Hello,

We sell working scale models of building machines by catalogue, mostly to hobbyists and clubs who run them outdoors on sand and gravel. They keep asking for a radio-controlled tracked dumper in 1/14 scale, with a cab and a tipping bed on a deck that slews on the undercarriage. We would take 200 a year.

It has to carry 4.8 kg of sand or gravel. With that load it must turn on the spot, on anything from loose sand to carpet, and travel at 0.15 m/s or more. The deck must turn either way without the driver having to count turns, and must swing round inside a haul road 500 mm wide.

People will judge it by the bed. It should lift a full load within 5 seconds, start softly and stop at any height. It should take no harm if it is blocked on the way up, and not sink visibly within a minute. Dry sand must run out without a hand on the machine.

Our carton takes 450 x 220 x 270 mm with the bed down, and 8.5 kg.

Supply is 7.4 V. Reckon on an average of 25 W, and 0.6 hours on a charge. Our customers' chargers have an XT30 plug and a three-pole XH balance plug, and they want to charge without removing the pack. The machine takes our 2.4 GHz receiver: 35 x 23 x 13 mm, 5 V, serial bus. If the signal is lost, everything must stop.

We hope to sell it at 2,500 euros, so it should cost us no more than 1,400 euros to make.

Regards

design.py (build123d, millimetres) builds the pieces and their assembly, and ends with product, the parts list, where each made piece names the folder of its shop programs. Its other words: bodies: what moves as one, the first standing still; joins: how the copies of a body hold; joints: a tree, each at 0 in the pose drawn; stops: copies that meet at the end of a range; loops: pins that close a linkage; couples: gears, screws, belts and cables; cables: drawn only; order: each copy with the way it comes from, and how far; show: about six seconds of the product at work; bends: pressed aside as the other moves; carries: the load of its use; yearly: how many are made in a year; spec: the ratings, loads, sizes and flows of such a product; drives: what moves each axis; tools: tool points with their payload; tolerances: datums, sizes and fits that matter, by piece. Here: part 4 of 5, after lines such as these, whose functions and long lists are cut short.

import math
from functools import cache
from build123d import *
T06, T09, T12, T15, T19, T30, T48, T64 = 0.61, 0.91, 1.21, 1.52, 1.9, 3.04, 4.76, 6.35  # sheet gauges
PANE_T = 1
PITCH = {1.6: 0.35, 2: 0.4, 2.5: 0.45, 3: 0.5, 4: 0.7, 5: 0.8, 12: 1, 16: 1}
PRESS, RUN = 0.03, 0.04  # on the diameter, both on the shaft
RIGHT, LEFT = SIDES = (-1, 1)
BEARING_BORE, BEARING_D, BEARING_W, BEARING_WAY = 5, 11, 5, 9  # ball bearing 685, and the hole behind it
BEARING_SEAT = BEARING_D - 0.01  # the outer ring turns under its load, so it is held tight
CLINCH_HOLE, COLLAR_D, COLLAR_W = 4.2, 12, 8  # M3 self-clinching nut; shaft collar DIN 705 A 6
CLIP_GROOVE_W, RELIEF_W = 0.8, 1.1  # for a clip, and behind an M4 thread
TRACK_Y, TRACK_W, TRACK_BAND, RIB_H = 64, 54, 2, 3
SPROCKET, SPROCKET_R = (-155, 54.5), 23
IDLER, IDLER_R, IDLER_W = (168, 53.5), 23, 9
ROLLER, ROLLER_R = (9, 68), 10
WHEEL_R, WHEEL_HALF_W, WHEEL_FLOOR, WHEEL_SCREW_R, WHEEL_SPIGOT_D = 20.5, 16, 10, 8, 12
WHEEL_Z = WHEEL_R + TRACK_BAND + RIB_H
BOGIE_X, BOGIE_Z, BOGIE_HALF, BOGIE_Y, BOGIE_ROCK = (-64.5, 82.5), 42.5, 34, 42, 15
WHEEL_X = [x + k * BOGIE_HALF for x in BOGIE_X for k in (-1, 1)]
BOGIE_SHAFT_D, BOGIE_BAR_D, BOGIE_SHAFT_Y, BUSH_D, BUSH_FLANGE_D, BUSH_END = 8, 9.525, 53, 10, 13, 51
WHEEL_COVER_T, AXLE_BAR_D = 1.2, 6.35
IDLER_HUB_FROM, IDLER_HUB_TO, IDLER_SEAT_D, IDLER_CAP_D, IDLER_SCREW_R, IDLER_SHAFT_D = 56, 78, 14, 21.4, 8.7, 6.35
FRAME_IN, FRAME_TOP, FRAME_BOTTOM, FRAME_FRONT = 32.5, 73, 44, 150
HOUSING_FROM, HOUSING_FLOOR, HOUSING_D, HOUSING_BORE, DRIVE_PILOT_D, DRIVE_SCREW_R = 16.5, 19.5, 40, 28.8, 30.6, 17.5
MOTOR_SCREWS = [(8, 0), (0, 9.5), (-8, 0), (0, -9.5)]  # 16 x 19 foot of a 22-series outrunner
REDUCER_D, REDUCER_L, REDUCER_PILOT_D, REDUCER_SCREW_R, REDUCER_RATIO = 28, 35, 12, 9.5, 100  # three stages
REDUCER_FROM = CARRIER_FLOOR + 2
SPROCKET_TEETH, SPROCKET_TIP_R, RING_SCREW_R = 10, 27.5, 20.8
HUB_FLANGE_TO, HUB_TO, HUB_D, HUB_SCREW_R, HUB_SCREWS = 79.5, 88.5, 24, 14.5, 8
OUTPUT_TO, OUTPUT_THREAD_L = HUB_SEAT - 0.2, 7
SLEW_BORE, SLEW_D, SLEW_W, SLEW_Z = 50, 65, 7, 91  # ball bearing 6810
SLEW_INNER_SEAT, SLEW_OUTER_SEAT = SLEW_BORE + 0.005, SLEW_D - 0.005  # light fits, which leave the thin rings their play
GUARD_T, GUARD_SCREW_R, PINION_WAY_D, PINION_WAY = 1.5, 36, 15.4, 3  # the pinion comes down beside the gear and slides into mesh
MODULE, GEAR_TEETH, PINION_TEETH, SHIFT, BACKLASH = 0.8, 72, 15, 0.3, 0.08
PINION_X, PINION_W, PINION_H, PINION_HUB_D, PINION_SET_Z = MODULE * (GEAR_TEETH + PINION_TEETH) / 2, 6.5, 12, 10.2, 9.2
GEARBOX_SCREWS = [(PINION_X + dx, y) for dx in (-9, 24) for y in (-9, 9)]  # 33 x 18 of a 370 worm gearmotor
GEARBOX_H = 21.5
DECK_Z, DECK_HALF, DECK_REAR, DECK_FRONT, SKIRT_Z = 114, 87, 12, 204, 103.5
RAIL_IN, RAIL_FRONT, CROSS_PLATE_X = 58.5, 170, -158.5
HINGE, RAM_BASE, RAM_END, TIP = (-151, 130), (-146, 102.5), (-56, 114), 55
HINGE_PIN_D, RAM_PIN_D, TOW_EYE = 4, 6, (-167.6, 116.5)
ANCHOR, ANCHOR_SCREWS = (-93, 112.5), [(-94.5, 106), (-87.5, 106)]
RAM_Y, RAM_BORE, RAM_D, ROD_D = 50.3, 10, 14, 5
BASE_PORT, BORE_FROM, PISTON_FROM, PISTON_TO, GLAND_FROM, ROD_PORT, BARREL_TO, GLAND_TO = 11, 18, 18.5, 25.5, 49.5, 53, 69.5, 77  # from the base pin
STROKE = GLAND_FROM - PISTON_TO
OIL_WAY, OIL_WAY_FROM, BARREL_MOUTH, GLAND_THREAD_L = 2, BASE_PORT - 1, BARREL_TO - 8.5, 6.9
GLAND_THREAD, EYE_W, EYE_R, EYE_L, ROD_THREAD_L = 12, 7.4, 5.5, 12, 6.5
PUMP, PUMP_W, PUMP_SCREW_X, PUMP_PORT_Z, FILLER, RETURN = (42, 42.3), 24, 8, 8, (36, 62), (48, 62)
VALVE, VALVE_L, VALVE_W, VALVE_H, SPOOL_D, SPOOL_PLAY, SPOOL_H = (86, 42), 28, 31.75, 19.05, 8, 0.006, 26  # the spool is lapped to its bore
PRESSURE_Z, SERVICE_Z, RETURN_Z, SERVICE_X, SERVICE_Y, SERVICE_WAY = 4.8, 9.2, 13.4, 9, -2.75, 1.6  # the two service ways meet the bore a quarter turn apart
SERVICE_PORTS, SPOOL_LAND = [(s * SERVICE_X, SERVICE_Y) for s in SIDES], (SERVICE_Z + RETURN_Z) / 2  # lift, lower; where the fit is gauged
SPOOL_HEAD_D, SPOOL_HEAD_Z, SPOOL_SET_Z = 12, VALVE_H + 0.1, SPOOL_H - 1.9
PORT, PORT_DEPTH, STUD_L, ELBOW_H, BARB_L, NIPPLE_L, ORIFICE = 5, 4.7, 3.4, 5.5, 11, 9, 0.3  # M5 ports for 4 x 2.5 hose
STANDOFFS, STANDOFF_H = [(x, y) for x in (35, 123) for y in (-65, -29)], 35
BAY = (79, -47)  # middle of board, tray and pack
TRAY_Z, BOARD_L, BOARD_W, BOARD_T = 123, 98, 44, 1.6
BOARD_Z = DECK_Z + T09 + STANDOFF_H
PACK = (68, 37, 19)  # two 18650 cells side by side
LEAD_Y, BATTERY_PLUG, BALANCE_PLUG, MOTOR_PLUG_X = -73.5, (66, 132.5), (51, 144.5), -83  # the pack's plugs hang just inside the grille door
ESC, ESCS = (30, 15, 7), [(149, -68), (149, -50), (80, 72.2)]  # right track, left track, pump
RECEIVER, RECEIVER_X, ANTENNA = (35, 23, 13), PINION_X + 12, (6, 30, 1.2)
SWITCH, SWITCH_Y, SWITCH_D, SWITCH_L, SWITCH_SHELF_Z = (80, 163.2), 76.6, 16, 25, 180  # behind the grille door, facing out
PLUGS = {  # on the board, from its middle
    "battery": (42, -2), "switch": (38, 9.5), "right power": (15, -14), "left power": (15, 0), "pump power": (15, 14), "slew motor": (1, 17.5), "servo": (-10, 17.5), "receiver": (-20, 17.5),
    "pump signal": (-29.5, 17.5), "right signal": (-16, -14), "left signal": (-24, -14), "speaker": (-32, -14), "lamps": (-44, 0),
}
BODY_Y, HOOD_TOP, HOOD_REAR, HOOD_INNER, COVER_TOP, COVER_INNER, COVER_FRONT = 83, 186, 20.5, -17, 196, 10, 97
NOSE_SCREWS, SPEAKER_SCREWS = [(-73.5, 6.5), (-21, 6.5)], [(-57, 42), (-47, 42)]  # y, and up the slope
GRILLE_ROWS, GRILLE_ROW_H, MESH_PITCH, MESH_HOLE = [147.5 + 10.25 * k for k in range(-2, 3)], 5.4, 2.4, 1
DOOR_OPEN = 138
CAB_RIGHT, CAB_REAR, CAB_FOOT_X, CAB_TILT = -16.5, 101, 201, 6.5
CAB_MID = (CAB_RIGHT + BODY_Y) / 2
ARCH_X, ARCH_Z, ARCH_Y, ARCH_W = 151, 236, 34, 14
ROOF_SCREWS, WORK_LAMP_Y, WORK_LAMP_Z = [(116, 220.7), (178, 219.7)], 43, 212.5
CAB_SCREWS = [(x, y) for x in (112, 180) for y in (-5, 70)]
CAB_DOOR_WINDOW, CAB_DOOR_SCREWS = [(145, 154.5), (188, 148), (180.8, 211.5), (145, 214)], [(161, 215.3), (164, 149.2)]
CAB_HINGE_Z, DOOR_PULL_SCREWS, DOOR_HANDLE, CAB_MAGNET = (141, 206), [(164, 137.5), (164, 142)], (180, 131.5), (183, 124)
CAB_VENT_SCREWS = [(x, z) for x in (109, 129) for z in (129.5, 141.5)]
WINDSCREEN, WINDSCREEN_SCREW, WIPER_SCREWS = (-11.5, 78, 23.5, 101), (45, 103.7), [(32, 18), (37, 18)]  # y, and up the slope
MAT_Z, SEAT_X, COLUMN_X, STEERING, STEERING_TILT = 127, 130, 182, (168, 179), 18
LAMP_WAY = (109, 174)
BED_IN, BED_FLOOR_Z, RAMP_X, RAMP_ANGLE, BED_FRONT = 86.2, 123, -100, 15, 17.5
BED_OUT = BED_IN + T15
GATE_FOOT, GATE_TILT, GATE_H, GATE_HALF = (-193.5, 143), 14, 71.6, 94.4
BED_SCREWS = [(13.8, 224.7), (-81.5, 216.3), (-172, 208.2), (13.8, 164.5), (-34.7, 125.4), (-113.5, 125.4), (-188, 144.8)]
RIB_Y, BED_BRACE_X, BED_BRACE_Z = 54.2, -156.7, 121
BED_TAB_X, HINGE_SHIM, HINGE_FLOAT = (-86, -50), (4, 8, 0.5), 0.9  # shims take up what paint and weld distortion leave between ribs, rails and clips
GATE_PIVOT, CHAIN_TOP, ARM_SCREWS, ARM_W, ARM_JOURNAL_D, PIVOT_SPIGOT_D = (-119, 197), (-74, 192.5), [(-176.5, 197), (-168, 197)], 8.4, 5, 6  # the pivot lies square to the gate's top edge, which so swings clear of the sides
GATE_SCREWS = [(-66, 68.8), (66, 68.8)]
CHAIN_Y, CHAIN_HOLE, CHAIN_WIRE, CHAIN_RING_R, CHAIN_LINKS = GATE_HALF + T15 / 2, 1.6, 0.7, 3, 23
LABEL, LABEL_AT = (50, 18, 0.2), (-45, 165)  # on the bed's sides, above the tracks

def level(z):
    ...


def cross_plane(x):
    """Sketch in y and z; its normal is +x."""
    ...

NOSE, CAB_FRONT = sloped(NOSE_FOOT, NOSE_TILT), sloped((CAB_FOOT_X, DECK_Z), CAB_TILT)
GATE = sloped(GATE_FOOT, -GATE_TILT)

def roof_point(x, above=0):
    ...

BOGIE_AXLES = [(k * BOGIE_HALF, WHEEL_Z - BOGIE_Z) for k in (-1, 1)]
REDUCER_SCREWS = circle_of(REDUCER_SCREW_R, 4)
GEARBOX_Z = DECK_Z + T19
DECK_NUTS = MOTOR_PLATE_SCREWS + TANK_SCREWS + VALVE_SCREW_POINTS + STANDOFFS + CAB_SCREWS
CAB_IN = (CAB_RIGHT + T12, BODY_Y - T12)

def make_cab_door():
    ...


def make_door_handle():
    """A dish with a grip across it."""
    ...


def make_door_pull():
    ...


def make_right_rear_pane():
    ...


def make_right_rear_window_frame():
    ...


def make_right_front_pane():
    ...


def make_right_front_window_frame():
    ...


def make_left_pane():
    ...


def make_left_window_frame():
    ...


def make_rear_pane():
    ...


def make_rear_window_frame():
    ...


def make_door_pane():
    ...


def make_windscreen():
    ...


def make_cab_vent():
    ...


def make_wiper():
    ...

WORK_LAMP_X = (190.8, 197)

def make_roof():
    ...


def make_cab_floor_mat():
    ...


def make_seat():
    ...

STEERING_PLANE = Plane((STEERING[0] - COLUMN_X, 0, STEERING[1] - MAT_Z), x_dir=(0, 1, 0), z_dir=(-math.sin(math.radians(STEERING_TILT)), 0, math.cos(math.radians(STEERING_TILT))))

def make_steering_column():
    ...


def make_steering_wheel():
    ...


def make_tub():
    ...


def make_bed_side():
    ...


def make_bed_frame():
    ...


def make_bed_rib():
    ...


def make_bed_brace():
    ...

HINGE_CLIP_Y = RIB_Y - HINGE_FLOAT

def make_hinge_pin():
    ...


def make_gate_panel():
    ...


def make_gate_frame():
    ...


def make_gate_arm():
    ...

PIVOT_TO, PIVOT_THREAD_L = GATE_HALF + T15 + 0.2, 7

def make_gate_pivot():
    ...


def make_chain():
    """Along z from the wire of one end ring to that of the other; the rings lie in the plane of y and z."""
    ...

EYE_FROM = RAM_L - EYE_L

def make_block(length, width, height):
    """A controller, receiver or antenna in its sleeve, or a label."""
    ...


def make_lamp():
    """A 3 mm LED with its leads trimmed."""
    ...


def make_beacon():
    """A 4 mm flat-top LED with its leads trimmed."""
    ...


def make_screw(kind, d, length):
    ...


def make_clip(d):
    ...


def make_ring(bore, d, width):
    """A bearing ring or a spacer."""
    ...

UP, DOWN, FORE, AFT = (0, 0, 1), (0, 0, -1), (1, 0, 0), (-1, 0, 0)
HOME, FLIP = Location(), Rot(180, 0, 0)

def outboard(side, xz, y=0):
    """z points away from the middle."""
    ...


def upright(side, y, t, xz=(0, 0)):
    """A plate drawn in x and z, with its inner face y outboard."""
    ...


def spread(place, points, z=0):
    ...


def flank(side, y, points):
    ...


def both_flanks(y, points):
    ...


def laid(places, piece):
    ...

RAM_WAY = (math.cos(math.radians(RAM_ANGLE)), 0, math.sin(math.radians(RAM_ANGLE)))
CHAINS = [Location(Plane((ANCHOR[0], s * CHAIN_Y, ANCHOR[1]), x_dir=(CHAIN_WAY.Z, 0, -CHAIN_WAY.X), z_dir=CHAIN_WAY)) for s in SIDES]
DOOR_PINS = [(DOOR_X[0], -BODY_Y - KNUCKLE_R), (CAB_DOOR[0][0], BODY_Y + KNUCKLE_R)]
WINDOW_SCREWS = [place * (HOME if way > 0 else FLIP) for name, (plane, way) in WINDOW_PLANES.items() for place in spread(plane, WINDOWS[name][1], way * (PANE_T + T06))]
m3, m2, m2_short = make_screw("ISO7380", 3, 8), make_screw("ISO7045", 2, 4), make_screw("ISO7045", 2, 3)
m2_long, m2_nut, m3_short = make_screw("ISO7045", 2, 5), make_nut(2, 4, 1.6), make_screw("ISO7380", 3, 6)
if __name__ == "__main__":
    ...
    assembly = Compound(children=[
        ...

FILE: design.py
        *laid(spread(level(DECK_Z + T12), CAB_SCREWS), make_screw("ISO7380", 3, 5)),  # Cab screw, thread lock
        HOME * make_cab_floor_mat(),  # Cab floor mat-1
        Pos(SEAT_X, CAB_MID, MAT_Z) * make_seat(),  # Seat-1
        Pos(COLUMN_X, CAB_MID, MAT_Z) * make_steering_column(),  # Steering column-1
        Pos(COLUMN_X, CAB_MID, MAT_Z) * Location(STEERING_PLANE) * make_steering_wheel(),  # Steering wheel-1
        HOME * make_right_rear_pane(),  # Right rear pane-1
        HOME * make_right_front_pane(),  # Right front pane-1
        HOME * make_left_pane(),  # Left pane-1
        HOME * make_rear_pane(),  # Rear pane-1
        HOME * make_right_rear_window_frame(),  # Right rear window frame-1
        HOME * make_right_front_window_frame(),  # Right front window frame-1
        HOME * make_left_window_frame(),  # Left window frame-1
        HOME * make_rear_window_frame(),  # Rear window frame-1
        *laid(WINDOW_SCREWS, m2_short),  # Window screw
        HOME * make_windscreen(),  # Windscreen-1
        *laid(spread(CAB_FRONT, [WINDSCREEN_SCREW]) + flank(LEFT, BODY_Y, CAB_DOOR_SCREWS), m2),  # Pane screw
        *laid([p * FLIP for p in spread(CAB_FRONT, [WINDSCREEN_SCREW], -T12 - PANE_T) + flank(LEFT, CAB_IN[1] - PANE_T, CAB_DOOR_SCREWS)], m2_nut),  # Pane nut
        HOME * make_wiper(),  # Wiper-1
        *laid(spread(CAB_FRONT, WIPER_SCREWS, T09), m2_short),  # Wiper screw
        HOME * make_cab_vent(),  # Cab vent-1
        *laid(flank(LEFT, BODY_Y + T06, CAB_VENT_SCREWS), m2_short),  # Cab vent screw
        HOME * make_cab_door(),  # Cab door-1
        HOME * make_door_pane(),  # Door pane-1
        HOME * make_door_pull(),  # Door pull-1
        outboard(LEFT, DOOR_HANDLE, BODY_Y) * make_door_handle(),  # Door handle-1
        *laid(flank(LEFT, BODY_Y, DOOR_PULL_SCREWS), make_screw("ISO7045", 1.6, 3)),  # Door pull screw
        HOME * make_roof(),  # Roof-1
        *laid(flank(RIGHT, -CAB_RIGHT, ROOF_SCREWS) + flank(LEFT, BODY_Y, ROOF_SCREWS), make_screw("TAPPING", 2.2, 6.5)),  # Roof screw
        Pos(ARCH_X, CAB_MID - ARCH_Y, roof_point(ARCH_X + 2.4)[1]) * make_beacon(),  # Green beacon-1
        Pos(ARCH_X, CAB_MID + ARCH_Y, roof_point(ARCH_X + 2.4)[1]) * make_beacon(),  # Amber beacon-1
        *laid(spread(cross_plane(WORK_LAMP_X[0] + 1.2), [(CAB_MID + s * WORK_LAMP_Y, WORK_LAMP_Z) for s in SIDES]), make_lamp()),  # Work lamp
        HOME * make_tub(),  # Tub-1
        *laid([upright(s, BED_IN, T15) for s in SIDES], make_bed_side()),  # Bed side
        *laid([upright(s, RIB_Y, T30) for s in SIDES], make_bed_rib()),  # Bed rib
        Location(cross_plane(BED_BRACE_X)) * make_bed_brace(),  # Bed brace-1
        *laid([upright(s, BED_OUT, T15) for s in SIDES], make_bed_frame()),  # Bed frame
        *laid(both_flanks(BED_OUT, [LABEL_AT]), make_block(*LABEL)),  # Warning label
        *laid(both_flanks(BED_OUT + T15, BED_SCREWS), m2_short),  # Bed screw
        *laid(both_flanks(0, [HINGE]), make_hinge_pin()),  # Hinge pin
        *laid(both_flanks(RAIL_IN - HINGE_SHIM[2], [HINGE]) + both_flanks(HINGE_CLIP_Y, [HINGE]), make_ring(*HINGE_SHIM)),  # Hinge shim
        *laid([p * Rot(0, 0, -90 * s) for s, p in zip(SIDES, both_flanks(HINGE_CLIP_Y - 0.65, [HINGE]))], make_clip(3.2)),  # Hinge clip
        *laid(both_flanks(0, [GATE_PIVOT]), make_gate_pivot()),  # Gate pivot
        *laid(both_flanks(PIVOT_TO, [GATE_PIVOT]), m3_short),  # Gate pivot screw, thread lock
        HOME * make_gate_panel(),  # Gate panel-1
        HOME * make_gate_frame(),  # Gate frame-1
        *laid(spread(GATE, GATE_SCREWS), m2_long),  # Gate screw
        *laid([upright(s, GATE_HALF, T15) for s in SIDES], make_gate_arm()),  # Gate arm
        *laid(both_flanks(GATE_HALF + T15, ARM_SCREWS), m2_short),  # Arm screw
        *laid(CHAINS, make_chain()),  # Chain
    ])


# ================================================================ the product
BLACK, WHITE, ANODISED, TRIM, BRIGHT = "#1d1e20 paint", "#f1f1ee paint", "#121214 anodised", "#27282a plastic", "stainless steel"
STEEL, SHEET, ALU, STAINLESS, BRASS = "mild steel S235", "steel DC01", "aluminium 6061-T6", "stainless steel 303", "brass C360"


def made(material, finish, *names):
    return {name: {"folder": name.lower().replace(" ", "_"), "material": material, "finish": finish} for name in names}


def standard(size, *names, finish=BRIGHT):
    return {name: {"bought": size, "finish": finish} for name in names}


def unit(name, grams, finish, *threads):
    return {"bought": name, "grams": grams, "finish": finish, **({"threads": list(threads)} if threads else {})}


def thread(d, start, way, length, male=False):
    return {"male": male, "d": d, "pitch": PITCH[d], "from": list(start), "to": [a + b * length for a, b in zip(start, way)]}


def one(*names, n=1):
    return [f"{name}-{n}" for name in names]


def some(name, first, last):
    return [f"{name}-{n}" for n in range(first, last + 1)]


def share(name, count, n):
    """The copies of the nth of several like sets."""
    return some(name, count * (n - 1) + 1, count * n)


def put(copies, way=UP, travel=40):
    return {"put": copies, "from": list(way), "travel": travel}


def group(name, first, *steps):
    return {"group": name, "steps": [{"put": first}, *steps]}


def xyz(xz, y=0):
    return [xz[0], y, xz[1]]


def hinge(name, on, at, axis=(0, 1, 0), **more):
    return {"name": name, "type": "hinge", "on": on, "moves": name, "at": list(at), "axis": list(axis), **more}


TRACK_MOTOR = "brushless motor 2204, outrunner, 1400 KV, 7.4 V, 7.5 A peak, 3 mm D-shaft"
REDUCER = "planetary reducer 28 mm, three stages, 100:1, steel gears, 3 N m, two sealed output bearings, 6 mm D-shaft with M3 end thread"
GEARMOTOR = "DC motor with worm gearbox JGY-370, 7.4 V, 35 rpm, 0.55 N m, 2 A stall, with suppression capacitors"
SLIP_RING = "capsule slip ring 22 mm, 6 ways of 10 A"
SERVO = "9 g metal-gear servo MG90S, 5 V, 0.2 N m, with potentiometer"
BUTT_HINGE = "miniature butt hinge 10 x 10"
SLEW_BEARING = "thin-section ball bearing 6810-2RS C3, 50 x 65 x 7"
PORT_THREAD, BANJO_THREAD = (thread(PORT, (0, 0, 0), DOWN, length, True) for length in (3, STUD_L))
BANJO = "banjo elbow M5 with two sealing washers and a sleeved barb for 4 x 2.5 hose"

pieces = {
    **made(STEEL, BLACK, "Tension arm", "Bogie beam", "Outer sprocket ring", "Inner sprocket ring", "Idler cap", "Slew plate", "Rail", "Cross plate", "Motor plate", "Servo plate", "Bed rib", "Gate pivot", "Ballast"),
    **made(SHEET, BLACK, "Belly cover", "Deck", "Right bumper", "Left bumper", "Hood wall", "Cover wall", "Bulkhead", "Switch bracket", "Step plate", "Right chain bracket", "Left chain bracket", "Battery tray", "Grille mesh",
           "Middle cover", "Cab shell", "Cab front", "Cab floor", "Cab door", "Cab vent", "Door pull", "Right rear window frame", "Right front window frame", "Left window frame", "Rear window frame",
           "Tub", "Bed side", "Bed brace", "Bed frame"),
    **made(SHEET, WHITE, "Hood nose", "Vent panel", "Cover top", "Cover side", "Gate panel", "Gate arm"),
    **made(ALU, ANODISED, "Frame plate", "Top plate", "Cross member", "Idler hub", "Idler wheel", "Outer wheel half", "Inner wheel half", "Motor housing", "Reducer carrier", "Sprocket drum", "Pedestal", "Slew housing", "Tank", "Tank lid"),
    **made(ALU, BLACK, "Grille door"),
    **made(ALU, WHITE, "Hood side", "Gate frame"),
    **made(STAINLESS, BRIGHT, "Bogie shaft", "Stub axle", "Roller axle", "Piston rod", "Base shaft", "Lift shaft", "Hinge pin"),
    **made("stainless steel 420", BRIGHT, "Valve spool"),
    **made("alloy steel 42CrMo4", "nickel", "Idler shaft"),
    **made("steel C45", "blackened steel", "Slew gear", "Slew pinion", "Sprocket hub"),  # the gears are greased
    **made(BRASS, "brass", "Right cylinder barrel", "Left cylinder barrel", "Port boss", "Cylinder gland", "Piston", "Rod eye", "Valve body"),
    **made("brass C260", "brass", "Wiper"),
    **made("phosphor bronze", "bronze", "Bogie bush"),
    **made("resin", TRIM, "Pivot ring", "Bogie cap", "Wheel cover", "Sprocket cap", "Air cleaner", "Exhaust", "Cab floor mat", "Slew guard", "Door handle"),
    **made("ASA", TRIM, "Roof"),
    **made("acetal (POM)", TRIM, "Top roller"),
    **made("resin", "#6f7276 plastic", "Seat", "Steering column", "Steering wheel"),
    **made("acrylic", "clear", "Right rear pane", "Right front pane", "Left pane", "Rear pane", "Windscreen", "Door pane"),
    **made("TPU", "#2c2c2c rubber", "Track"),  # 95 Shore A
    **made("rubber NBR", "black rubber", "Tank gasket", "Pump gasket"),
    **made("FR4", "green", "Control board"),
    **standard("ISO7380 M3x8", "Frame screw", "Top plate screw", "Tension clamp screw", "Roller axle screw", "Pedestal screw", "Slew screw, thread lock", "Pump screw"),
    **standard("ISO7380 M4x8", "Slip ring screw"),
    **standard("ISO7380 M3x6", "Belly screw, thread lock", "Motor screw, thread lock", "Gearmotor screw, thread lock", "Motor plate screw", "Sprocket end screw, thread lock", "Board screw"),
    **standard("ISO7380 M3x6", "Roller screw, thread lock", "Gate pivot screw, thread lock", finish="blackened steel"),
    **standard("ISO7380 M3x5", "Cab screw, thread lock"),
    **standard("ISO7380 M3x4", "Bracket screw"),
    **standard("ISO7380 M3x16", "Gear screw, thread lock"),
    **standard("ISO7380 M2.5x6", "Reducer screw, thread lock"),
    **standard("ISO4762 M2.5x20", "Drive screw, thread lock"),
    **standard("ISO4762 M3x25", "Jack screw, thread lock"),
    **standard("ISO4762 M3x35", "Tank screw"),
    **standard("ISO4762 M3x40", "Valve screw"),
    **standard("ISO4762 M2x16", "Wheel screw, thread lock"),
    **standard("ISO4762 M2x6", "Sprocket hub screw, thread lock"),
    **standard("ISO4762 M2x5", "Hood latch screw", finish="blackened steel"),
    **standard("ISO7045 M2x5", "Sprocket ring screw, thread lock", "Hood side screw", "Gate screw"),
    **standard("ISO7045 M2x4", "Idler cap screw, thread lock", "Guard screw, thread lock", "Step screw", "Servo screw", "Grille screw", "Nose screw", "Pane screw"),
    # The M1.6 and M2 panel screws hold light covers in three to four threads of tapped sheet, and are tightened to 0.1 N m at most.
    **standard("ISO7045 M2x3", "Top panel screw", "Cover screw", "Window screw", "Wiper screw", "Cab vent screw", "Arm screw"),
    **standard("ISO7045 M2x3", "Bed screw", finish="blackened steel"),
    **standard("ISO7045 M1.6x3", "Hinge screw", "Door pull screw"),
    **standard("TAPPING 2.2x6.5", "Roof screw"),
    **standard("ISO4026 M2x4", "Spool set screw, thread lock"),
    **standard("ISO4026 M3x3", "Pinion set screw, thread lock", "Valve plug"),
    **standard("ISO4026 M3x4", "Idler set screw, thread lock"),
    **standard("ISO4026 M4x4", "Collar set screw, thread lock"),
    **standard("ISO4032 M2", "Grille nut", "Pane nut"),
    **standard("CLINCH M3", "Deck nut"),
    **standard("ISO10511 M4", "Idler nut"),
    **standard("ISO2338 4x14", "Bogie stop pin"),
    **standard("ISO2338 3x8", "Slew dowel"),
    **standard("DIN6799 6", "Bogie clip"),
    **standard("DIN6799 4", "Wheel clip", "Base clip"),
    **standard("DIN6799 3.2", "Hinge clip"),
    **standard("BEARING 685", "Bearing inner ring", "Bearing outer ring"),  # each pair of rings is one sealed bearing; balls and seals are not drawn
    **standard("MAGNET 4x2", "Door magnet"),
    **standard("ORING 8.4x1", "Piston seal", "Gland seal", finish="black rubber"),
    **standard("ORING 7.6x1", "Valve foot seal", finish="black rubber"),
    **standard("ORING 6.4x1", "Spool seal", finish="black rubber"),
    **standard("ORING 4.6x1", "Rod seal", finish="black rubber"),
    "Slew bearing inner ring": unit(SLEW_BEARING, 24, "steel"),
    "Slew bearing outer ring": unit(SLEW_BEARING, 28, "steel"),
    "Track motor stator": unit(TRACK_MOTOR, 14, "copper", *(thread(3, (*p, HOUSING_FLOOR), UP, 4) for p in MOTOR_SCREWS)),
    "Track motor rotor": unit(TRACK_MOTOR, 10, "aluminium"),
    "Reducer case": unit(REDUCER, 88, "blackened steel", *(thread(2.5, (*p, REDUCER_FROM), UP, 5) for p in REDUCER_SCREWS)),
    "Reducer input": unit(REDUCER, 2, "steel"),
    "Reducer output": unit(REDUCER, 35, "steel", thread(3, (0, 0, OUTPUT_TO), DOWN, OUTPUT_THREAD_L)),
    "Sprocket washer": unit("washer ISO 7093 M3, 3.2 x 9 x 0.8", 0.3, BRIGHT),
    "Hinge shim": unit("shim ring DIN 988, 4 x 8 x 0.5", 0.2, BRIGHT),
    "Track cord": {**unit("aramid cord 0.5, dipped, 24 turns", 5, "yellow fabric"), "material": "fabric"},
    "Motor plug": unit("three-pole plug and socket MR30, 15 A, keyed", 3, "yellow plastic"),
    "Slew gearmotor": unit(GEARMOTOR, 150, "zinc", *(thread(3, (*p, 0), UP, 6) for p in GEARBOX_SCREWS)),
    "Slew gearmotor shaft": unit(GEARMOTOR, 14, "steel"),
    "Slip ring stator": unit(SLIP_RING, 22, "black plastic"),
    "Slip ring rotor": unit(SLIP_RING, 10, "black plastic"),
    "Grommet": {**unit("grommet 8 x 11 for 2 mm sheet", 0.5, "black rubber"), "material": "rubber"},
    "Cable bush": {**unit("cable bush 5.2 x 7", 0.1, "black rubber"), "material": "rubber"},
    "Pump": unit("hydraulic gear pump 0.06 L/min with 4 MPa relief valve and brushless motor, 7.4 V, 6 A peak", 115, "aluminium",
                 *(thread(3, (s * PUMP_SCREW_X, 0, 0), UP, 6) for s in SIDES), thread(PORT, (0, -PUMP_W / 2, PUMP_PORT_Z), (0, 1, 0), 5)),
    "Valve servo": unit(SERVO, 12, "black plastic"),
    "Valve servo output": unit(SERVO, 1.5, "brass"),
    "Back-up ring": unit("PTFE back-up ring 8 x 9.6 x 1", 0.05, "white plastic"),

    "Servo spacer": unit("spacer 3.2 x 6 x 15", 0.8, "aluminium"),
    "Shaft collar": unit("shaft collar DIN 705 A 6", 5, BRIGHT, thread(4, (COLLAR_D / 2, 0, COLLAR_W / 2), AFT, (COLLAR_D - RAM_PIN_D) / 2)),
    # The banjos seal on flat faces by their washers. Nipple, valve plugs and pistons are screwed home with thread sealant.
    "Hose elbow": unit(BANJO, 4, "nickel", BANJO_THREAD),
    "Lift restrictor": unit(f"{BANJO}, with a {ORIFICE} orifice in its bolt", 4, "nickel", BANJO_THREAD),
    "Return nipple": unit("nipple M5 with sleeved barb for 4 x 2.5 hose", 2, "nickel", PORT_THREAD),
    "Filler plug": unit("breather plug M5", 2, "brass", PORT_THREAD),
    "Hose tee": unit("tee with sleeved barbs for 4 x 2.5 hose", 6, "nickel"),
    "Battery": unit("lithium-ion battery 2S 18650, 7.4 V 2.6 Ah, 25 A, with a thermistor on its own protection board, an XT30 lead and a balance lead", 100, "#2a46d8 plastic"),
    "Battery strap": {**unit("hook-and-loop strap 12 wide", 2, "black fabric"), "material": "fabric"},
    "Battery ribbon": {**unit("self-adhesive pull ribbon 10 wide", 0.2, "black fabric"), "material": "fabric"},
    "Battery plug": unit("XT30 plug and socket, 15 A, 30 A peak, keyed", 2, "yellow plastic"),
    "Balance plug": unit("three-pole XH plug on the pack's balance lead", 0.3, "white plastic"),
    "Board standoff": unit("hexagon standoff M3 x 35, male and female", 6, "brass", thread(3, (0, 0, 0), DOWN, 5, True), thread(3, (0, 0, STANDOFF_H), DOWN, 7)),
    "Speed controller": unit("reversing brushless controller 2S, current limit set to 6 A, with stall cut-off, drag brake, failsafe, motor sockets and a green and blue direction lamp, on foam tape", 9, "red plastic"),
    "Receiver": unit("2.4 GHz receiver, 5 V, serial bus and failsafe, on foam tape, with a U.FL socket", 10, "black plastic"),
    "Antenna": unit("2.4 GHz strip antenna, self-adhesive, on a U.FL lead", 1, "black plastic"),
    "Speaker": unit("boxed speaker 8 ohm 1 W", 9, "black plastic", *(thread(2, NOSE.from_local_coords((*p, -T09)), -NOSE.z_dir, 4) for p in SPEAKER_SCREWS)),
    "Main switch": unit("latching push switch M16, 20 A, flat head", 16, "black plastic", thread(SWITCH_D, (0, 0, 0), DOWN, 10, True)),
    "Switch nut": unit("panel nut M16 x 1", 2, "nickel", thread(SWITCH_D, (0, 0, 0), UP, 3)),
    "Green beacon": unit("LED 4 mm green 20 mA", 0.2, "#12b04c plastic"),
    "Amber beacon": unit("LED 4 mm amber 20 mA", 0.2, "#e8d414 plastic"),
    "Work lamp": unit("LED 3 mm white 20 mA", 0.1, "clear"),
    "Fixed hinge leaf": unit(BUTT_HINGE, 0.3, "nickel"),
    "Moving hinge leaf": unit(BUTT_HINGE, 0.2, "nickel"),
    "Chain": unit("stainless link chain, 0.7 wire, with two jump rings", 1, BRIGHT),
    "Warning label": unit("self-adhesive polyester label 50 x 18, printed: switch off before reaching into the tracks", 0.3, "yellow plastic"),
}
for name in ("Right cylinder barrel", "Left cylinder barrel"):
    pieces[name]["threads"] = [thread(GLAND_THREAD, (0, 0, BARREL_TO), DOWN, GLAND_THREAD_L)]
pieces["Cylinder gland"]["threads"] = [thread(GLAND_THREAD, (0, 0, BARREL_TO - 1.6), DOWN, 4.7, True)]
pieces["Piston rod"]["threads"] = [thread(4, (0, 0, z), way, ROD_THREAD_L - RELIEF_W, True) for z, way in ((EYE_FROM + RELIEF_W, UP), (PISTON_TO - RELIEF_W, DOWN))]
pieces["Piston"]["threads"] = [thread(4, (0, 0, PISTON_FROM), UP, PISTON_TO - PISTON_FROM)]
pieces["Rod eye"]["threads"] = [thread(4, (-EYE_L, 0, 0), FORE, 9)]


def fitted(datum, *fits):
    """The face that a piece seats on; then each fitted diameter, a height on it, and its band."""
    return {"datums": [list(datum)], "features": [{"at": [x + d / 2, y, z], "size": band} for d, (x, y, z), band in fits]}


tolerances = {
    "Bogie beam": fitted((0, 7.5, T48), (BUSH_D, (0, 0, T48 / 2), "JS7"), *((BEARING_BORE, (*p, T48 / 2), "JS7") for p in BOGIE_AXLES)),
    "Bogie bush": fitted((BUSH_FLANGE_D / 2 - 0.7, 0, BOGIE_Y + T48), (BUSH_D + PRESS, (0, 0, BOGIE_Y + T48 / 2), "js7")),
    "Stub axle": fitted((AXLE_BAR_D / 2 - 0.3, 0, BOGIE_Y + T48), (BEARING_BORE + PRESS, (0, 0, BOGIE_Y + T48 / 2), "js7")),
    "Idler wheel": fitted((IDLER_SEAT_D / 2 + 1, 0, IDLER_W / 2), (IDLER_SEAT_D, (0, 0, 0), "JS7")),
    "Idler hub": fitted((0, IDLER_SCREW_R, IDLER_HUB_TO), (IDLER_SEAT_D + PRESS, (0, 0, TRACK_Y), "js6"), *((BEARING_SEAT, (0, 0, z), "JS7") for z in (IDLER_HUB_FROM + 2, IDLER_HUB_TO - 2))),
    **{half: fitted((0, WHEEL_SCREW_R, 0), (BEARING_SEAT, (0, 0, WHEEL_FLOOR - 2), "JS7")) for half in ("Outer wheel half", "Inner wheel half")},
    "Pedestal": fitted((SLEW_BORE / 2 + 1, 0, SLEW_Z), (SLEW_INNER_SEAT, (0, 0, SLEW_Z + SLEW_W / 2), "js6")),
    "Slew housing": fitted((SLEW_D / 2 - 1, 0, SLEW_Z), (SLEW_OUTER_SEAT, (0, 0, SLEW_Z + SLEW_W / 2), "JS6")),
    "Valve body": fitted((0, VALVE_W / 4, 0), (SPOOL_D, (0, 0, SPOOL_LAND), "H5")),
    "Valve spool": fitted((SPOOL_HEAD_D / 2 - 1, 0, SPOOL_HEAD_Z), (SPOOL_D - SPOOL_PLAY, (0, 0, SPOOL_LAND), "js5")),
}

bodies = {"frame": []}
joints, joins, stops, loops, couples, bends, drives, side_steps, gear_steps, ram_steps = ([] for _ in range(10))

for n, (s, hand) in enumerate(zip(SIDES, ("right", "left")), 1):
    out, back, track = (0, s, 0), (0, -s, 0), f"Track-{n}"
    sprocket, rotor, idler, roller, barrel, rod, chain = (f"{hand} {what}" for what in ("sprocket", "motor rotor", "idler", "top roller", "cylinder", "rod", "chain"))

    # track drive
    bodies[sprocket] = [*one("Reducer output", "Sprocket drum", "Outer sprocket ring", "Inner sprocket ring", "Sprocket hub", "Sprocket washer", "Sprocket end screw, thread lock", "Sprocket cap", n=n),
                        *share("Sprocket ring screw, thread lock", SPROCKET_TEETH, n), *share("Sprocket hub screw, thread lock", HUB_SCREWS, n)]
    bodies[rotor] = one("Track motor rotor", "Reducer input", n=n)
    joints += [hinge(sprocket, "frame", xyz(SPROCKET, s * TRACK_Y)), hinge(rotor, "frame", xyz(SPROCKET, s * FRAME_IN))]
    joins += [[*one("Cable bush", "Motor housing", n=n), "press"], [*one("Sprocket cap", "Sprocket hub", n=n), "glue"], *([track, cord, "overmould"] for cord in share("Track cord", 2, n))]
    couples.append({"follows": rotor, "drive": sprocket, "ratio": REDUCER_RATIO, "between": one("Reducer input", "Reducer output", n=n), "unit": True})
    drives.append({"joint": sprocket, "by": one("Track motor stator", "Track motor rotor", n=n), "rated": 1.5, "peak": 3, "speed": 510})
    side_steps += [
        group(f"{hand} motor", one("Motor housing", n=n), put(one("Track motor stator", "Track motor rotor", n=n), out), put(share("Motor screw, thread lock", 4, n), back, 10), put(one("Cable bush", n=n), FORE, 8)),
        group(f"{hand} reducer", one("Reducer carrier", n=n), put(one("Reducer case", "Reducer input", "Reducer output", n=n), out), put(share("Reducer screw, thread lock", 4, n), back, 20)),
        group(f"{hand} side", one("Frame plate", n=n), put(one("Roller axle", n=n), out), put(one("Roller axle screw", n=n), back, 12), put(share("Pivot ring", 2, n), out),
              put([f"@{hand} motor"], back), put([f"@{hand} reducer"], out), put(share("Drive screw, thread lock", 4, n), out, 45),
              put(one("Tension arm", n=n), back), put(share("Tension clamp screw", 2, n), out, 12)),
    ]

    # bogies and road wheels
    for b, (x, end) in enumerate(zip(BOGIE_X, ("rear", "front")), 2 * n - 1):
        bogie = f"{hand} {end} bogie"
        bodies[bogie] = [*one("Bogie beam", "Bogie bush", "Bogie stop pin", "Bogie cap", n=b), *share("Stub axle", 2, b), *share("Wheel clip", 2, b), *share("Bearing inner ring", 4, b)]
        joints.append(hinge(bogie, "frame", (x, s * BOGIE_Y, BOGIE_Z), range=[-BOGIE_ROCK, BOGIE_ROCK], holds_by="load", lifted=True))  # free; it rocks where a bump lifts the machine
        stops += [{"joint": bogie, "at": k * BOGIE_ROCK, "between": [f"Bogie stop pin-{b}", f"Frame plate-{n}"]} for k in (-1, 1)]
        joins += [[f"Bogie beam-{b}", pin, "press"] for pin in (*one("Bogie bush", "Bogie stop pin", n=b), *share("Stub axle", 2, b))]
        joins += [[*one("Bogie cap", "Bogie bush", n=b), "glue"], [f"Pivot ring-{b}", f"Frame plate-{n}", "glue"], [f"Bogie clip-{b}", f"Bogie shaft-{2 - b % 2}", "snap"]]
        gear_steps += [
            group(bogie, one("Bogie beam", n=b), put([*one("Bogie bush", "Bogie stop pin", n=b), *share("Stub axle", 2, b)], out)),
            put([f"@{bogie}"], out), put(one("Bogie clip", n=b), AFT, 10), put(one("Bogie cap", n=b), out, 12),
        ]
        for w in (2 * b - 1, 2 * b):
            wheel = f"{hand} road wheel {(w - 1) % 4 + 1}"
            bodies[wheel] = [*one("Outer wheel half", "Inner wheel half", "Wheel cover", n=w), *share("Wheel screw, thread lock", 2, w), *share("Bearing outer ring", 2, w)]
            joints.append(hinge(wheel, bogie, (WHEEL_X[(w - 1) % 4], s * TRACK_Y, WHEEL_Z)))
            couples.append({"follows": wheel, "drive": sprocket, "between": [f"Outer wheel half-{w}", f"Outer sprocket ring-{n}"], "belt": track})
            bends += [[track, f"Inner wheel half-{w}"], *([cord, f"{half}-{w}"] for cord, half in zip(share("Track cord", 2, n)[::-s], ("Outer wheel half", "Inner wheel half")))]
            joins += [[f"{half}-{w}", ring, "press"] for half, ring in zip(("Outer wheel half", "Inner wheel half"), share("Bearing outer ring", 2, w))]
            joins += [[*one("Wheel clip", "Stub axle", n=w), "snap"]]
            gear_steps += [
                group(wheel, one("Inner wheel half", n=w), put(one("Bearing inner ring", "Bearing outer ring", n=2 * w), back, 15), put(one("Outer wheel half", n=w), out, 10),
                      put(one("Bearing inner ring", "Bearing outer ring", n=2 * w - 1), out, 15)),
                put([f"@{wheel}"], out), {"put": one("Wheel clip", n=w), "path": [[-5.5, 0, 0], [0, s * 12, 0]]}, put(one("Wheel cover", n=w), out, 12), put(share("Wheel screw, thread lock", 2, w), out, 25),
            ]

    # idler, top roller and sprocket; the idler slides 12 mm in its slots to fit and tension the track, and is drawn clamped
    rings = share("Bearing outer ring", 2, 8 + n)
    bodies[idler] = [*one("Idler hub", "Idler wheel", "Idler cap", n=n), *share("Idler cap screw, thread lock", 2, n), *rings]
    bodies[roller] = one("Top roller", n=n)
    joints += [hinge(idler, "frame", xyz(IDLER, s * TRACK_Y)), hinge(roller, "frame", xyz(ROLLER, s * TRACK_Y))]
    couples += [{"follows": name, "drive": sprocket, "between": [f"{piece}-{n}", f"Inner sprocket ring-{n}"], "belt": track} for name, piece in ((idler, "Idler wheel"), (roller, "Top roller"))]
    joins += [[f"Idler hub-{n}", other, "press"] for other in (f"Idler wheel-{n}", *rings)]
    gear_steps += [
        group(idler, one("Idler hub", n=n), put(one("Idler wheel", n=n), back, 20), put(one("Bearing inner ring", "Bearing outer ring", n=15 + 2 * n), out, 10),
              put(one("Bearing inner ring", "Bearing outer ring", n=16 + 2 * n), back, 10)),
        put([f"@{idler}"], out), put(one("Idler nut", n=n), out, 10), put(one("Idler cap", n=n), out, 10), put(share("Idler cap screw, thread lock", 2, n), out, 10),
        put(one("Top roller", n=n), out), put(one("Roller screw, thread lock", n=n), out, 12),
        group(sprocket, one("Sprocket drum", n=n), put(one("Inner sprocket ring", n=n), back, 12), put(one("Outer sprocket ring", n=n), out, 20), put(share("Sprocket ring screw, thread lock", SPROCKET_TEETH, n), out, 20),
              put(one("Sprocket hub", n=n), out, 10), put(share("Sprocket hub screw, thread lock", HUB_SCREWS, n), out, 20)),
        put([f"@{sprocket}"], out), put(one("Sprocket washer", n=n), out, 10), put(one("Sprocket end screw, thread lock", n=n), out, 12), put(one("Sprocket cap", n=n), out, 10),
        group(f"{hand} track", [track], {"put": share("Track cord", 2, n), "in_place": "wound"}),
        put([f"@{hand} track"], out, 70),  # with the idler slackened, the track is flexed over teeth and wheels, and then tensioned
    ]

    # cylinder and chain
    tube_copy = f"{hand.title()} cylinder barrel-1"
    bodies[barrel] = [tube_copy, *one("Port boss", "Cylinder gland", "Gland seal", "Rod seal", "Hose elbow", n=n), f"Hose elbow-{n + 2}"]
    bodies[rod] = one("Piston", "Piston rod", "Rod eye", "Piston seal", n=n)
    bodies[chain] = one("Chain", n=n)
    joints += [hinge(barrel, "deck", xyz(RAM_BASE, s * RAM_Y), (0, -1, 0)),
               {"name": rod, "type": "slide", "on": barrel, "moves": rod, "at": xyz(RAM_END, s * RAM_Y), "axis": list(RAM_WAY), "range": [0, STROKE]},
               hinge(chain, "deck", xyz(ANCHOR, s * CHAIN_Y), (0, -1, 0))]
    loops += [{"between": [rod, "bed"], "at": xyz(RAM_END, s * RAM_Y), "axis": [0, 1, 0]}, {"between": [chain, "gate"], "at": xyz(CHAIN_TOP, s * CHAIN_Y), "axis": [0, 1, 0]}]
    joins += [[f"Base clip-{n}", "Base shaft-1", "snap"], [*one("Hinge clip", "Hinge pin", n=n), "snap"], [f"Port boss-{n}", tube_copy, "solder"],  # silver solder
              [f"Rail-{n}", "Deck-1", "weld"], [f"Rail-{n}", "Slew plate-1", "weld"], [f"Rail-{n}", "Cross plate-1", "weld"], [f"{hand.title()} bumper-1", "Deck-1", "weld"],  # laser welds
              [f"Bed side-{n}", "Tub-1", "weld"], [f"Bed rib-{n}", "Tub-1", "weld"], [f"Bed rib-{n}", "Bed brace-1", "weld"], [*one("Gate pivot", "Bed side", n=n), "weld"], [f"Work lamp-{n}", "Roof-1", "glue"],
              [f"Warning label-{n}", f"Bed side-{n}", "glue"]]
    ram_steps += [
        group(f"{hand} gland", one("Cylinder gland", n=n), put(one("Rod seal", n=n), RAM_WAY, 8), put(one("Gland seal", n=n), Vector(RAM_WAY) * -1, 8)),
        group(rod, one("Piston rod", n=n), put(one("Piston", n=n), Vector(RAM_WAY) * -1, 12), put(one("Piston seal", n=n), Vector(RAM_WAY) * -1, 8)),
        group(barrel, [tube_copy], put(one("Port boss", n=n), back, 10), put([f"@{rod}"], RAM_WAY, 60), put([f"@{hand} gland"], RAM_WAY, 50), put(one("Rod eye", n=n), RAM_WAY, 15),
              put(one("Hose elbow", n=n), (RAM_WAY[2], 0, -RAM_WAY[0]), 10), put(one("Hose elbow", n=n + 2), back, 10)),
    ]

WINDOW_NAMES = ("Right rear", "Right front", "Left", "Rear")
WINDOW_WAYS = ((0, -1, 0), (0, -1, 0), (0, 1, 0), AFT)
TO_RIGHT, TO_LEFT = (0, -1, 0), (0, 1, 0)

bodies["right cylinder"] += some("Hose tee", 1, 2)
bodies["pinion"] = one("Slew gearmotor shaft", "Slew pinion", "Pinion set screw, thread lock")
bodies["valve"] = one("Valve spool", "Spool set screw, thread lock", "Valve servo output", "Spool seal")
bodies["grille door"] = [*one("Grille door", "Grille mesh", "Door magnet"), *some("Grille screw", 1, 5), *some("Grille nut", 1, 5), *some("Moving hinge leaf", 1, 2), *some("Hinge screw", 9, 12)]
bodies["cab door"] = [*one("Cab door", "Door pane", "Door pull", "Door handle"), *some("Pane screw", 2, 3), *some("Pane nut", 2, 3), *some("Door pull screw", 1, 2), *some("Moving hinge leaf", 3, 4), *some("Hinge screw", 13, 16)]
bodies["bed"] = [*one("Tub", "Bed brace", "Lift shaft"), *some("Bed screw", 1, 14), *some("Shaft collar", 3, 4), *some("Collar set screw, thread lock", 3, 4),
                 *(c for name in ("Bed side", "Bed rib", "Bed frame", "Gate pivot", "Gate pivot screw, thread lock", "Warning label") for c in some(name, 1, 2))]
bodies["gate"] = [*one("Gate panel", "Gate frame"), *some("Gate screw", 1, 2), *some("Gate arm", 1, 2), *some("Arm screw", 1, 4)]
bodies["deck"] = [
    *one("Slip ring rotor", "Slew bearing outer ring", "Slew housing", "Slew plate", "Slew guard", "Switch bracket", "Deck", "Right bumper", "Left bumper", "Ballast", "Cross plate", "Hood wall", "Cover wall", "Bulkhead", "Grommet", "Motor plate", "Slew gearmotor",
         "Step plate", "Right chain bracket", "Left chain bracket", "Tank", "Tank gasket", "Tank lid", "Filler plug", "Return nipple", "Pump gasket", "Pump", "Valve body", "Lift restrictor", "Valve foot seal", "Back-up ring", "Servo plate", "Valve servo", "Base shaft",
         "Battery tray", "Battery", "Battery strap", "Battery ribbon", "Battery plug", "Balance plug", "Control board", "Receiver", "Antenna", "Speaker", "Main switch", "Switch nut", "Hood side", "Hood side screw", "Hood latch screw", "Hood nose", "Middle cover", "Vent panel",
         "Cover top", "Cover side", "Air cleaner", "Exhaust", "Cab shell", "Cab front", "Cab floor", "Cab floor mat", "Seat", "Steering column", "Steering wheel", "Windscreen", "Pane screw", "Pane nut", "Wiper",
         "Cab vent", "Roof", "Green beacon", "Amber beacon", *(f"{name} {layer}" for name in WINDOW_NAMES for layer in ("pane", "window frame"))),
    *(c for name, count in {"Slew screw, thread lock": 6, "Rail": 2, "Motor plate screw": 4, "Gearmotor screw, thread lock": 4, "Step screw": 2, "Bracket screw": 4, "Tank screw": 4, "Pump screw": 2, "Servo spacer": 2, "Valve screw": 2,
                            "Servo screw": 2, "Valve plug": 2, "Slew dowel": 2, "Guard screw, thread lock": 2, "Base clip": 2, "Shaft collar": 2, "Collar set screw, thread lock": 2, "Deck nut": len(DECK_NUTS), "Board standoff": 4, "Board screw": 4, "Speed controller": 3, "Fixed hinge leaf": 4, "Hinge screw": 8, "Nose screw": 4,
                            "Top panel screw": 8, "Cover screw": 7, "Cab screw, thread lock": 4, "Window screw": 8, "Wiper screw": 2, "Cab vent screw": 4, "Roof screw": 4, "Work lamp": 2, "Hinge pin": 2,
                            "Hinge shim": 4, "Hinge clip": 2}.items() for c in some(name, 1, count)),
    *some("Hose elbow", 5, 8), "Door magnet-2", "Cable bush-3",
]
joints = [
    {**hinge("slew", "frame", (0, 0, SLEW_Z + SLEW_W / 2), UP), "moves": "deck"},
    hinge("pinion", "deck", (PINION_X, 0, GEARBOX_Z), UP),
    {**hinge("tip", "deck", xyz(HINGE), (0, -1, 0), range=[0, TIP], holds_by="load"), "moves": "bed"},  # down it rests by its weight; raised, it stands on the oil behind the lapped spool
    hinge("gate", "bed", xyz(GATE_PIVOT)),
    hinge("valve", "deck", (*VALVE, DECK_Z + SERVICE_Z), UP, range=[-45, 45]),
    hinge("grille door", "deck", (*DOOR_PINS[0], GRILLE_ROWS[2]), DOWN, range=[0, DOOR_OPEN], holds_by=["Door magnet-1", "Hood wall-1"]),
    hinge("cab door", "deck", (*DOOR_PINS[1], sum(CAB_HINGE_Z) / 2), UP, range=[0, DOOR_OPEN], holds_by=["Door magnet-2", "Cab door-1"]),
    *joints,
]
couples.append({"follows": "pinion", "drive": "slew", "ratio": GEAR_TEETH / PINION_TEETH, "between": ["Slew pinion-1", "Slew gear-1"]})
stops += [{"joint": "tip", "at": TIP, "between": ["Piston-1", "Cylinder gland-1"]}, {"joint": "grille door", "at": 0, "between": ["Grille door-1", "Hood wall-1"]}, {"joint": "cab door", "at": 0, "between": ["Cab door-1", "Cab floor mat-1"]}]
drives += [
    {"joint": "slew", "by": ["Slew gearmotor-1", "Slew gearmotor shaft-1"], "rated": 2.4, "peak": 5, "speed": 44},
    {"joint": "right rod", "by": ["Right cylinder barrel-1", "Piston rod-1"], "rated": 314, "peak": 628, "speed": 6},
    {"joint": "valve", "by": ["Valve servo-1", "Valve servo output-1"], "rated": 0.1, "peak": 0.2, "speed": 500},
]
joins += [
    *([a + "-1", b + "-1", "weld"] for a, b in (("Ballast", "Deck"), ("Hood wall", "Deck"), ("Cover wall", "Deck"), ("Bulkhead", "Hood wall"), ("Bulkhead", "Cover wall"), ("Switch bracket", "Hood wall"), ("Cab front", "Cab shell"), ("Cab floor", "Cab shell"))),
    *([a + "-1", b + "-1", "press"] for a, b in (("Slew bearing inner ring", "Pedestal"), ("Slew bearing outer ring", "Slew housing"), ("Grommet", "Slip ring rotor"), ("Grommet", "Deck"))),  # the grommet's grip turns the rotor with the deck
    # The windscreen is bedded in clear silicone, the antenna has its own adhesive, and the receiver and speed controllers sit on foam tape; none of these layers is drawn
    *([a + "-1", b + "-1", "glue"] for a, b in (("Air cleaner", "Vent panel"), ("Exhaust", "Cover top"), ("Cab floor mat", "Cab floor"), ("Seat", "Cab floor mat"), ("Steering column", "Cab floor mat"),
                                                ("Steering wheel", "Steering column"), ("Windscreen", "Cab front"), ("Antenna", "Roof"), ("Green beacon", "Roof"), ("Amber beacon", "Roof"), ("Door magnet", "Grille door"),
                                                ("Receiver", "Slew gearmotor"), ("Door handle", "Cab door"), ("Battery ribbon", "Battery"))),
    *([dowel, "Slew housing-1", "press"] for dowel in some("Slew dowel", 1, 2)),
    *([nut, "Deck-1", "press"] for nut in some("Deck nut", 1, len(DECK_NUTS))),  # clinched: the sheet flows into the nut's groove
    *([esc, "Deck-1", "glue"] for esc in some("Speed controller", 1, 3)),
    ["Door magnet-2", "Cab floor mat-1", "glue"], ["Cable bush-3", "Cab shell-1", "press"],
    ["Battery strap-1", "Battery-1", "tie"], ["Battery strap-1", "Battery tray-1", "tie"],  # hook and loop, opened by hand to change the pack
]

order = [
    *side_steps,
    {"put": ["@right side"]}, put(some("Cross member", 1, 4), TO_LEFT), put(share("Frame screw", 8, 1), TO_RIGHT, 12), put(some("Bogie shaft", 1, 2), TO_LEFT, 70),
    put(["@left side"], TO_LEFT), put(share("Frame screw", 8, 2), TO_LEFT, 12), put(["Idler shaft-1"], TO_LEFT, 130), put(some("Idler set screw, thread lock", 1, 2), FORE, 10),
    put(some("Jack screw, thread lock", 1, 2), FORE, 30), put(some("Motor plug", 1, 2), DOWN),
    group("pedestal", ["Pedestal-1"], put(one("Slip ring stator", "Slip ring rotor"), DOWN, 50), put(some("Slip ring screw", 1, 3), DOWN, 15), put(["Top plate-1"], DOWN), put(some("Pedestal screw", 1, 6), DOWN, 12)),
    put(["@pedestal"]), put(some("Top plate screw", 1, 8), UP, 12), put(["Belly cover-1"], DOWN), put(some("Belly screw, thread lock", 1, 4), DOWN, 12),
    *gear_steps,
    group("slew ring", ["Slew housing-1"], put(some("Slew dowel", 1, 2), UP, 10), put(one("Slew bearing inner ring", "Slew bearing outer ring"), UP, 12)),
    put(["@slew ring"]), put(["Slew gear-1"]), put(some("Gear screw, thread lock", 1, 6), UP, 20),
    group("deck plate", ["Deck-1"], put(some("Deck nut", 1, len(DECK_NUTS)), DOWN, 6)),
    group("walls", ["Hood wall-1"], put(one("Switch bracket", "Bulkhead"), TO_LEFT), put(["Cover wall-1"], TO_LEFT)),
    group("deck", ["Rail-1"], put(one("Slew plate", "Cross plate"), TO_LEFT), put(["Rail-2"], TO_LEFT), put(["@deck plate"]), put(one("Right bumper", "Left bumper"), FORE), put(["Ballast-1"], DOWN),
          put(["@walls"]), {"put": ["Slew guard-1"], "path": [[-70, 0, 0], [0, 0, 30]]}, put(some("Guard screw, thread lock", 1, 2), UP, 8),
          put(["Right chain bracket-1"], TO_RIGHT), put(some("Bracket screw", 1, 2), TO_RIGHT, 8), put(["Left chain bracket-1"], TO_LEFT), put(some("Bracket screw", 3, 4), TO_LEFT, 8)),
    put(["@deck"]), put(some("Slew screw, thread lock", 1, 6), UP, 25), put(["Grommet-1"], UP, 8),
    group("slew drive", one("Slew gearmotor", "Slew gearmotor shaft"), put(["Motor plate-1"], DOWN, 20), put(some("Gearmotor screw, thread lock", 1, 4), DOWN, 20), put(["Slew pinion-1"], DOWN, 20),
          put(["Pinion set screw, thread lock-1"], FORE, 8), put(["Receiver-1"])),
    {"put": ["@slew drive"], "path": [[PINION_WAY, 0, 0], [0, 0, 13], [6, 0, 0], [0, 0, 87]]}, put(some("Motor plate screw", 1, 4)),
    group("pump", ["Pump-1"], put(["Hose elbow-5"], TO_RIGHT, 10), put(["Pump gasket-1"], DOWN), put(["Tank lid-1"], DOWN), put(some("Pump screw", 1, 2), DOWN), put(one("Filler plug", "Return nipple"), UP, 6)),
    put(["Tank-1"], UP, 90), put(["Tank gasket-1"], UP, 60), put(["@pump"], UP, 80), put(some("Tank screw", 1, 4), UP, 90),
    group("spool", ["Valve spool-1"], put(["Spool seal-1"], DOWN, 20)),
    group("valve", ["Valve body-1"], put(["Valve plug-1"], AFT, 8), put(["Valve plug-2"], FORE, 8), put(["Hose elbow-6"], TO_RIGHT, 10), put(["Hose elbow-7"], TO_LEFT, 10), put(["Hose elbow-8", "Lift restrictor-1"], DOWN, 10), put(["@spool"]),
          put(["Valve foot seal-1"], DOWN, 8), put(["Back-up ring-1"], DOWN, 8)),
    {"put": ["Speed controller-3"], "path": [[0, 0, 40], [0, -10, 0], [0, 0, 50]]},
    put(["@valve"], UP, 100), put(some("Servo spacer", 1, 2)), put(["Servo plate-1"], UP, 60), put(some("Valve screw", 1, 2), UP, 90), put(one("Valve servo", "Valve servo output"), UP, 70), put(some("Servo screw", 1, 2), UP, 60),
    put(["Spool set screw, thread lock-1"], FORE, 8),
    group("battery", ["Battery tray-1"], put(["Battery-1"]), put(["Battery ribbon-1"]), {"put": ["Battery strap-1"], "in_place": "wound"}),
    put(["@battery"], UP, 80), put(some("Board standoff", 1, 4), UP, 80), put(["Control board-1"], UP, 50), put(some("Board screw", 1, 4), UP, 50), put(some("Speed controller", 1, 2), UP, 80),
    {"put": ["Switch nut-1"], "path": [[0, 6, 0], [0, 0, 40]]}, put(["Main switch-1"], TO_RIGHT),
    put(one("Battery plug", "Balance plug"), TO_RIGHT),
    group("cab door", ["Cab door-1"], put(one("Door pane", "Door pull"), TO_RIGHT), put([*some("Pane screw", 2, 3), *some("Door pull screw", 1, 2)], TO_LEFT, 8), put(some("Pane nut", 2, 3), TO_RIGHT, 8),
          put(["Door handle-1"], TO_LEFT, 8)),
    group("interior", ["Cab floor mat-1"], put(["Door magnet-2"], TO_LEFT, 8), put(["Seat-1"])),
    group("steering", ["Steering column-1"], put(["Steering wheel-1"], STEERING_PLANE.z_dir, 10)),
    group("roof", ["Roof-1"], put(one("Green beacon", "Amber beacon", "Antenna"), DOWN, 12), put(some("Work lamp", 1, 2), AFT, 6)),
    group("cab", ["Cab shell-1"], put(["Cab floor-1"], DOWN), put(["Cab front-1"], CAB_FRONT.z_dir),
          {"put": ["@interior"], "path": [[0, -1.5, 0], [0, 0, 20], [-2.5, 0, 0], [0, 0, 100]]}, {"put": ["@steering"], "path": [[0, 0, 3], list(CAB_FRONT.y_dir * 110)]},
          put(["Windscreen-1"], CAB_FRONT.y_dir, 100),
          put(["Pane screw-1"], CAB_FRONT.z_dir, 8), put(["Pane nut-1"], -CAB_FRONT.z_dir, 8), put(["Wiper-1"], CAB_FRONT.z_dir), put(some("Wiper screw", 1, 2), CAB_FRONT.z_dir, 8),
          *(step for k, (name, way) in enumerate(zip(WINDOW_NAMES, WINDOW_WAYS), 1) for step in (put([f"{name} pane-1"], way), put([f"{name} window frame-1"], way), put(share("Window screw", 2, k), way, 8))),
          put(["Cab vent-1"], TO_LEFT), put(some("Cab vent screw", 1, 4), TO_LEFT, 8), put(["@cab door"], TO_LEFT),
          *(put(one("Fixed hinge leaf", "Moving hinge leaf", n=k), TO_LEFT) for k in (3, 4)), put(some("Hinge screw", 5, 8) + some("Hinge screw", 13, 16), TO_LEFT, 8)),
    put(["Hood side-1"], TO_RIGHT), put(one("Hood side screw", "Hood latch screw"), TO_RIGHT, 8),
    group("grille door", ["Grille door-1"], put(one("Grille mesh", "Door magnet"), TO_LEFT, 10), put(some("Grille screw", 1, 5), TO_RIGHT, 8), put(some("Grille nut", 1, 5), TO_LEFT, 8)),
    put(["@grille door"], TO_RIGHT), *(put(one("Fixed hinge leaf", "Moving hinge leaf", n=k), TO_RIGHT) for k in (1, 2)), put(some("Hinge screw", 1, 4) + some("Hinge screw", 9, 12), TO_RIGHT, 8),
    group("nose", ["Hood nose-1"], put(["Speaker-1"], -NOSE.z_dir, 10), put(some("Nose screw", 3, 4), NOSE.z_dir, 8)),
    {"put": ["@nose"], "path": [[1, 0, 2], [60, 0, 20]]}, put(some("Nose screw", 1, 2), NOSE.z_dir, 8), put(["Step plate-1"]), put(some("Step screw", 1, 2), UP, 8),
    put(["@cab"], UP, 120), put(some("Cab screw, thread lock", 1, 4), UP, 20), put(["Cable bush-3"], TO_LEFT, 8),
    put(["Cover side-1"], TO_LEFT), put(some("Cover screw", 1, 7), TO_LEFT, 8),
    group("top", ["Middle cover-1"], put(one("Vent panel", "Cover top")), put([f"Top panel screw-{k}" for k in (2, 4, 5, 7)], UP, 8), put(one("Air cleaner", "Exhaust"))),
    put(["@top"], UP, 60), put([f"Top panel screw-{k}" for k in (1, 3, 6, 8)], UP, 8),
    put(["@roof"]), put(some("Roof screw", 1, 2), TO_RIGHT, 10), put(some("Roof screw", 3, 4), TO_LEFT, 10),
    *ram_steps,
    group("bed", ["Tub-1"], put(["Bed side-1"], TO_RIGHT), put(["Bed side-2"], TO_LEFT), put(some("Bed rib", 1, 2), DOWN), put(["Bed brace-1"], DOWN), put(["Gate pivot-1"], TO_RIGHT, 8), put(["Gate pivot-2"], TO_LEFT, 8),
          put(["Bed frame-1"], TO_RIGHT), put(share("Bed screw", 7, 1), TO_RIGHT, 8), put(["Bed frame-2"], TO_LEFT), put(share("Bed screw", 7, 2), TO_LEFT, 8),
          put(["Warning label-1"], TO_RIGHT, 8), put(["Warning label-2"], TO_LEFT, 8),
          put(["@right cylinder"], DOWN), put(["@left cylinder"], DOWN), put(some("Shaft collar", 3, 4), DOWN), put(["Lift shaft-1"], TO_LEFT, 140), put(some("Collar set screw, thread lock", 3, 4), FORE, 8)),
    put(["@bed"], UP, 100), put(some("Hinge shim", 1, 2), AFT, 20), put(["Hinge pin-1"], TO_RIGHT, 12), put(["Hinge pin-2"], TO_LEFT, 12),
    *({"put": one("Hinge shim", n=n), "path": [[0, -s * 25, 0], [0, 0, -45]]} for n, s in enumerate(SIDES, 3)), put(some("Hinge clip", 1, 2), DOWN, 8),
    *({"put": one("Shaft collar", n=n), "path": [[0, -s * 12, 0], [30, 0, 0], [0, 0, -12]]} for n, s in enumerate(SIDES, 1)),
    put(["Base shaft-1"], TO_LEFT, 140), put(some("Base clip", 1, 2), DOWN, 12), {"put": some("Collar set screw, thread lock", 1, 2), "path": [[18, 0, 0], [0, 0, -15]]},
    put(["Hose tee-2"], DOWN, 20), put(["Hose tee-1"], DOWN, 10),
    group("gate", ["Gate panel-1"], put(["Gate frame-1"], -GATE.z_dir), put(some("Gate screw", 1, 2), GATE.z_dir, 8)),
    put(["@gate"], -GATE.z_dir),
    *(step for n, way in ((1, TO_RIGHT), (2, TO_LEFT)) for step in (put(one("Gate arm", n=n), way), put([*share("Arm screw", 2, n), f"Gate pivot screw, thread lock-{n}"], way, 15))),
    {"put": some("Chain", 1, 2), "in_place": "opened"},
]


def run(d, finish, points, on="deck", starts_on=None, ends_on=None, radius=None):
    """A cable in straight runs with rounded corners."""
    points = [Vector(p) for p in points]
    ways = [(b - a).normalized() for a, b in zip(points, points[1:])]
    through = [[starts_on or on, list(points[0]), list(ways[0])]]
    for corner, a, b in zip(points[1:], ways, ways[1:]):
        back = (radius or 3.4 * d) * math.tan(math.radians(a.get_angle(b)) / 2)
        through += [[on, list(corner - a * back), list(a)], [on, list(corner + b * back), list(b)]]
    return {"d": d, "finish": finish, "through": [*through, [ends_on or on, list(points[-1]), list(ways[-1])]]}


def wires(d, colours, apart, points, on="deck"):
    """Wires side by side; each end stays on the face that the middle one ends on."""
    points, laid_out = [Vector(p) for p in points], []
    for k, colour in enumerate(colours):
        step = Vector(apart) * (k - (len(colours) - 1) / 2)
        moved = [p + step for p in points]
        for end, inner in ((0, 1), (-1, -2)):
            way = (points[end] - points[inner]).normalized()
            moved[end] -= way * step.dot(way)
        laid_out.append(run(d, f"{colour} plastic", moved, on))
    return laid_out


def into_plug(name, crest, dx=0):
    """Down from the crest into a plug on the board."""
    x, y = BAY[0] + PLUGS[name][0] + dx, BAY[1] + PLUGS[name][1]
    return [(x, y, crest), (x, y, BOARD_Z + BOARD_T + (POWER_PLUG_H if name in ("battery", "switch") or "power" in name else SIGNAL_PLUG_H))]


def over(start, name, crest):
    return [start, (start[0], start[1], crest), *into_plug(name, crest)]


def barb_tip(elbow, ahead=0):
    return Plane(elbow).from_local_coords((BARB_L + ahead, 0, ELBOW_H))


def hose(points, on="deck", **ends):
    return run(HOSE_D, HOSE, points, on, radius=HOSE_R, **ends)


def feed(points, tee):
    """A hose that lies on the deck as far as the last point, and hangs free from there to a tee."""
    laid_hose, branch = hose(points), Plane(tee)
    laid_hose["through"].append(["right cylinder", list(branch.from_local_coords((0, 0, BARB_L))), list(-branch.z_dir)])
    return laid_hose


#   7.4 V from the 2S pack (25 A), through an XT30 pair behind the grille door, a lead to the control board, the main switch on a plug of its own, and a 20 A blade fuse; pairs of 1 mm2 in PTFE
#   the pack is charged through its XT30 and balance plugs, in place or pulled out by its ribbon
#   5 V, 2 A from the board's step-down converter: controller, receiver, valve servo, speaker, lamps
# Loads
#   track motors: a controller each, on a power pair and a signal lead; three phases of 0.75 mm2 each through the slip ring (10 A a way) and an MR30 plug
#     the controllers limit them to 6 A, which is 3 N m at the sprocket, and switch a stalled motor off
#   pump motor, 6 A: the third controller; three phases of 0.75 mm2
#   slew motor, 2 A stalled: DRV8871 bridge on the board; a pair of 0.5 mm2
#   valve servo, 0.7 A stalled, with its own potentiometer: three-core lead
#   receiver: three-core lead to the serial input, and a coaxial lead to the antenna under the plastic roof; speaker, two beacons and two work lamps: low-side switches, a twin lead each
# Stop: the main switch, behind the grille door, cuts everything. Loss of signal, or a pack under 6.6 V, stops the motors and centres the valve.
POWER_PLUG_H, SIGNAL_PLUG_H, PHASE_D, POWER_D, LEAD_D, HOSE_D, HOSE_R = 10, 6, 1.5, 2, 1.2, 4, 19
PHASES, PAIR, HOSE = ("yellow", "red", "black"), ("black", "red"), "#2a2a2c plastic"  # the hose is nylon, 4 x 2.5
ESC_TOP, RECEIVER_MID, PACK_END, PACK_SIDE = DECK_Z + ESC[2], GEARBOX_Z + GEARBOX_H + RECEIVER[2] / 2, BAY[0] - PACK[0] / 2, BAY[1] - PACK[1] / 2
BEACON_FOOT, ROOF_WAY_Z, HOSE_Z = roof_point(ARCH_X + 2.4)[1] - 1, 217.5, 106.5
(pump_x, pump_y), (lamp_x, lamp_z), (plug_x, plug_z), (switch_x, switch_z) = ESCS[2], LAMP_WAY, BATTERY_PLUG, SWITCH
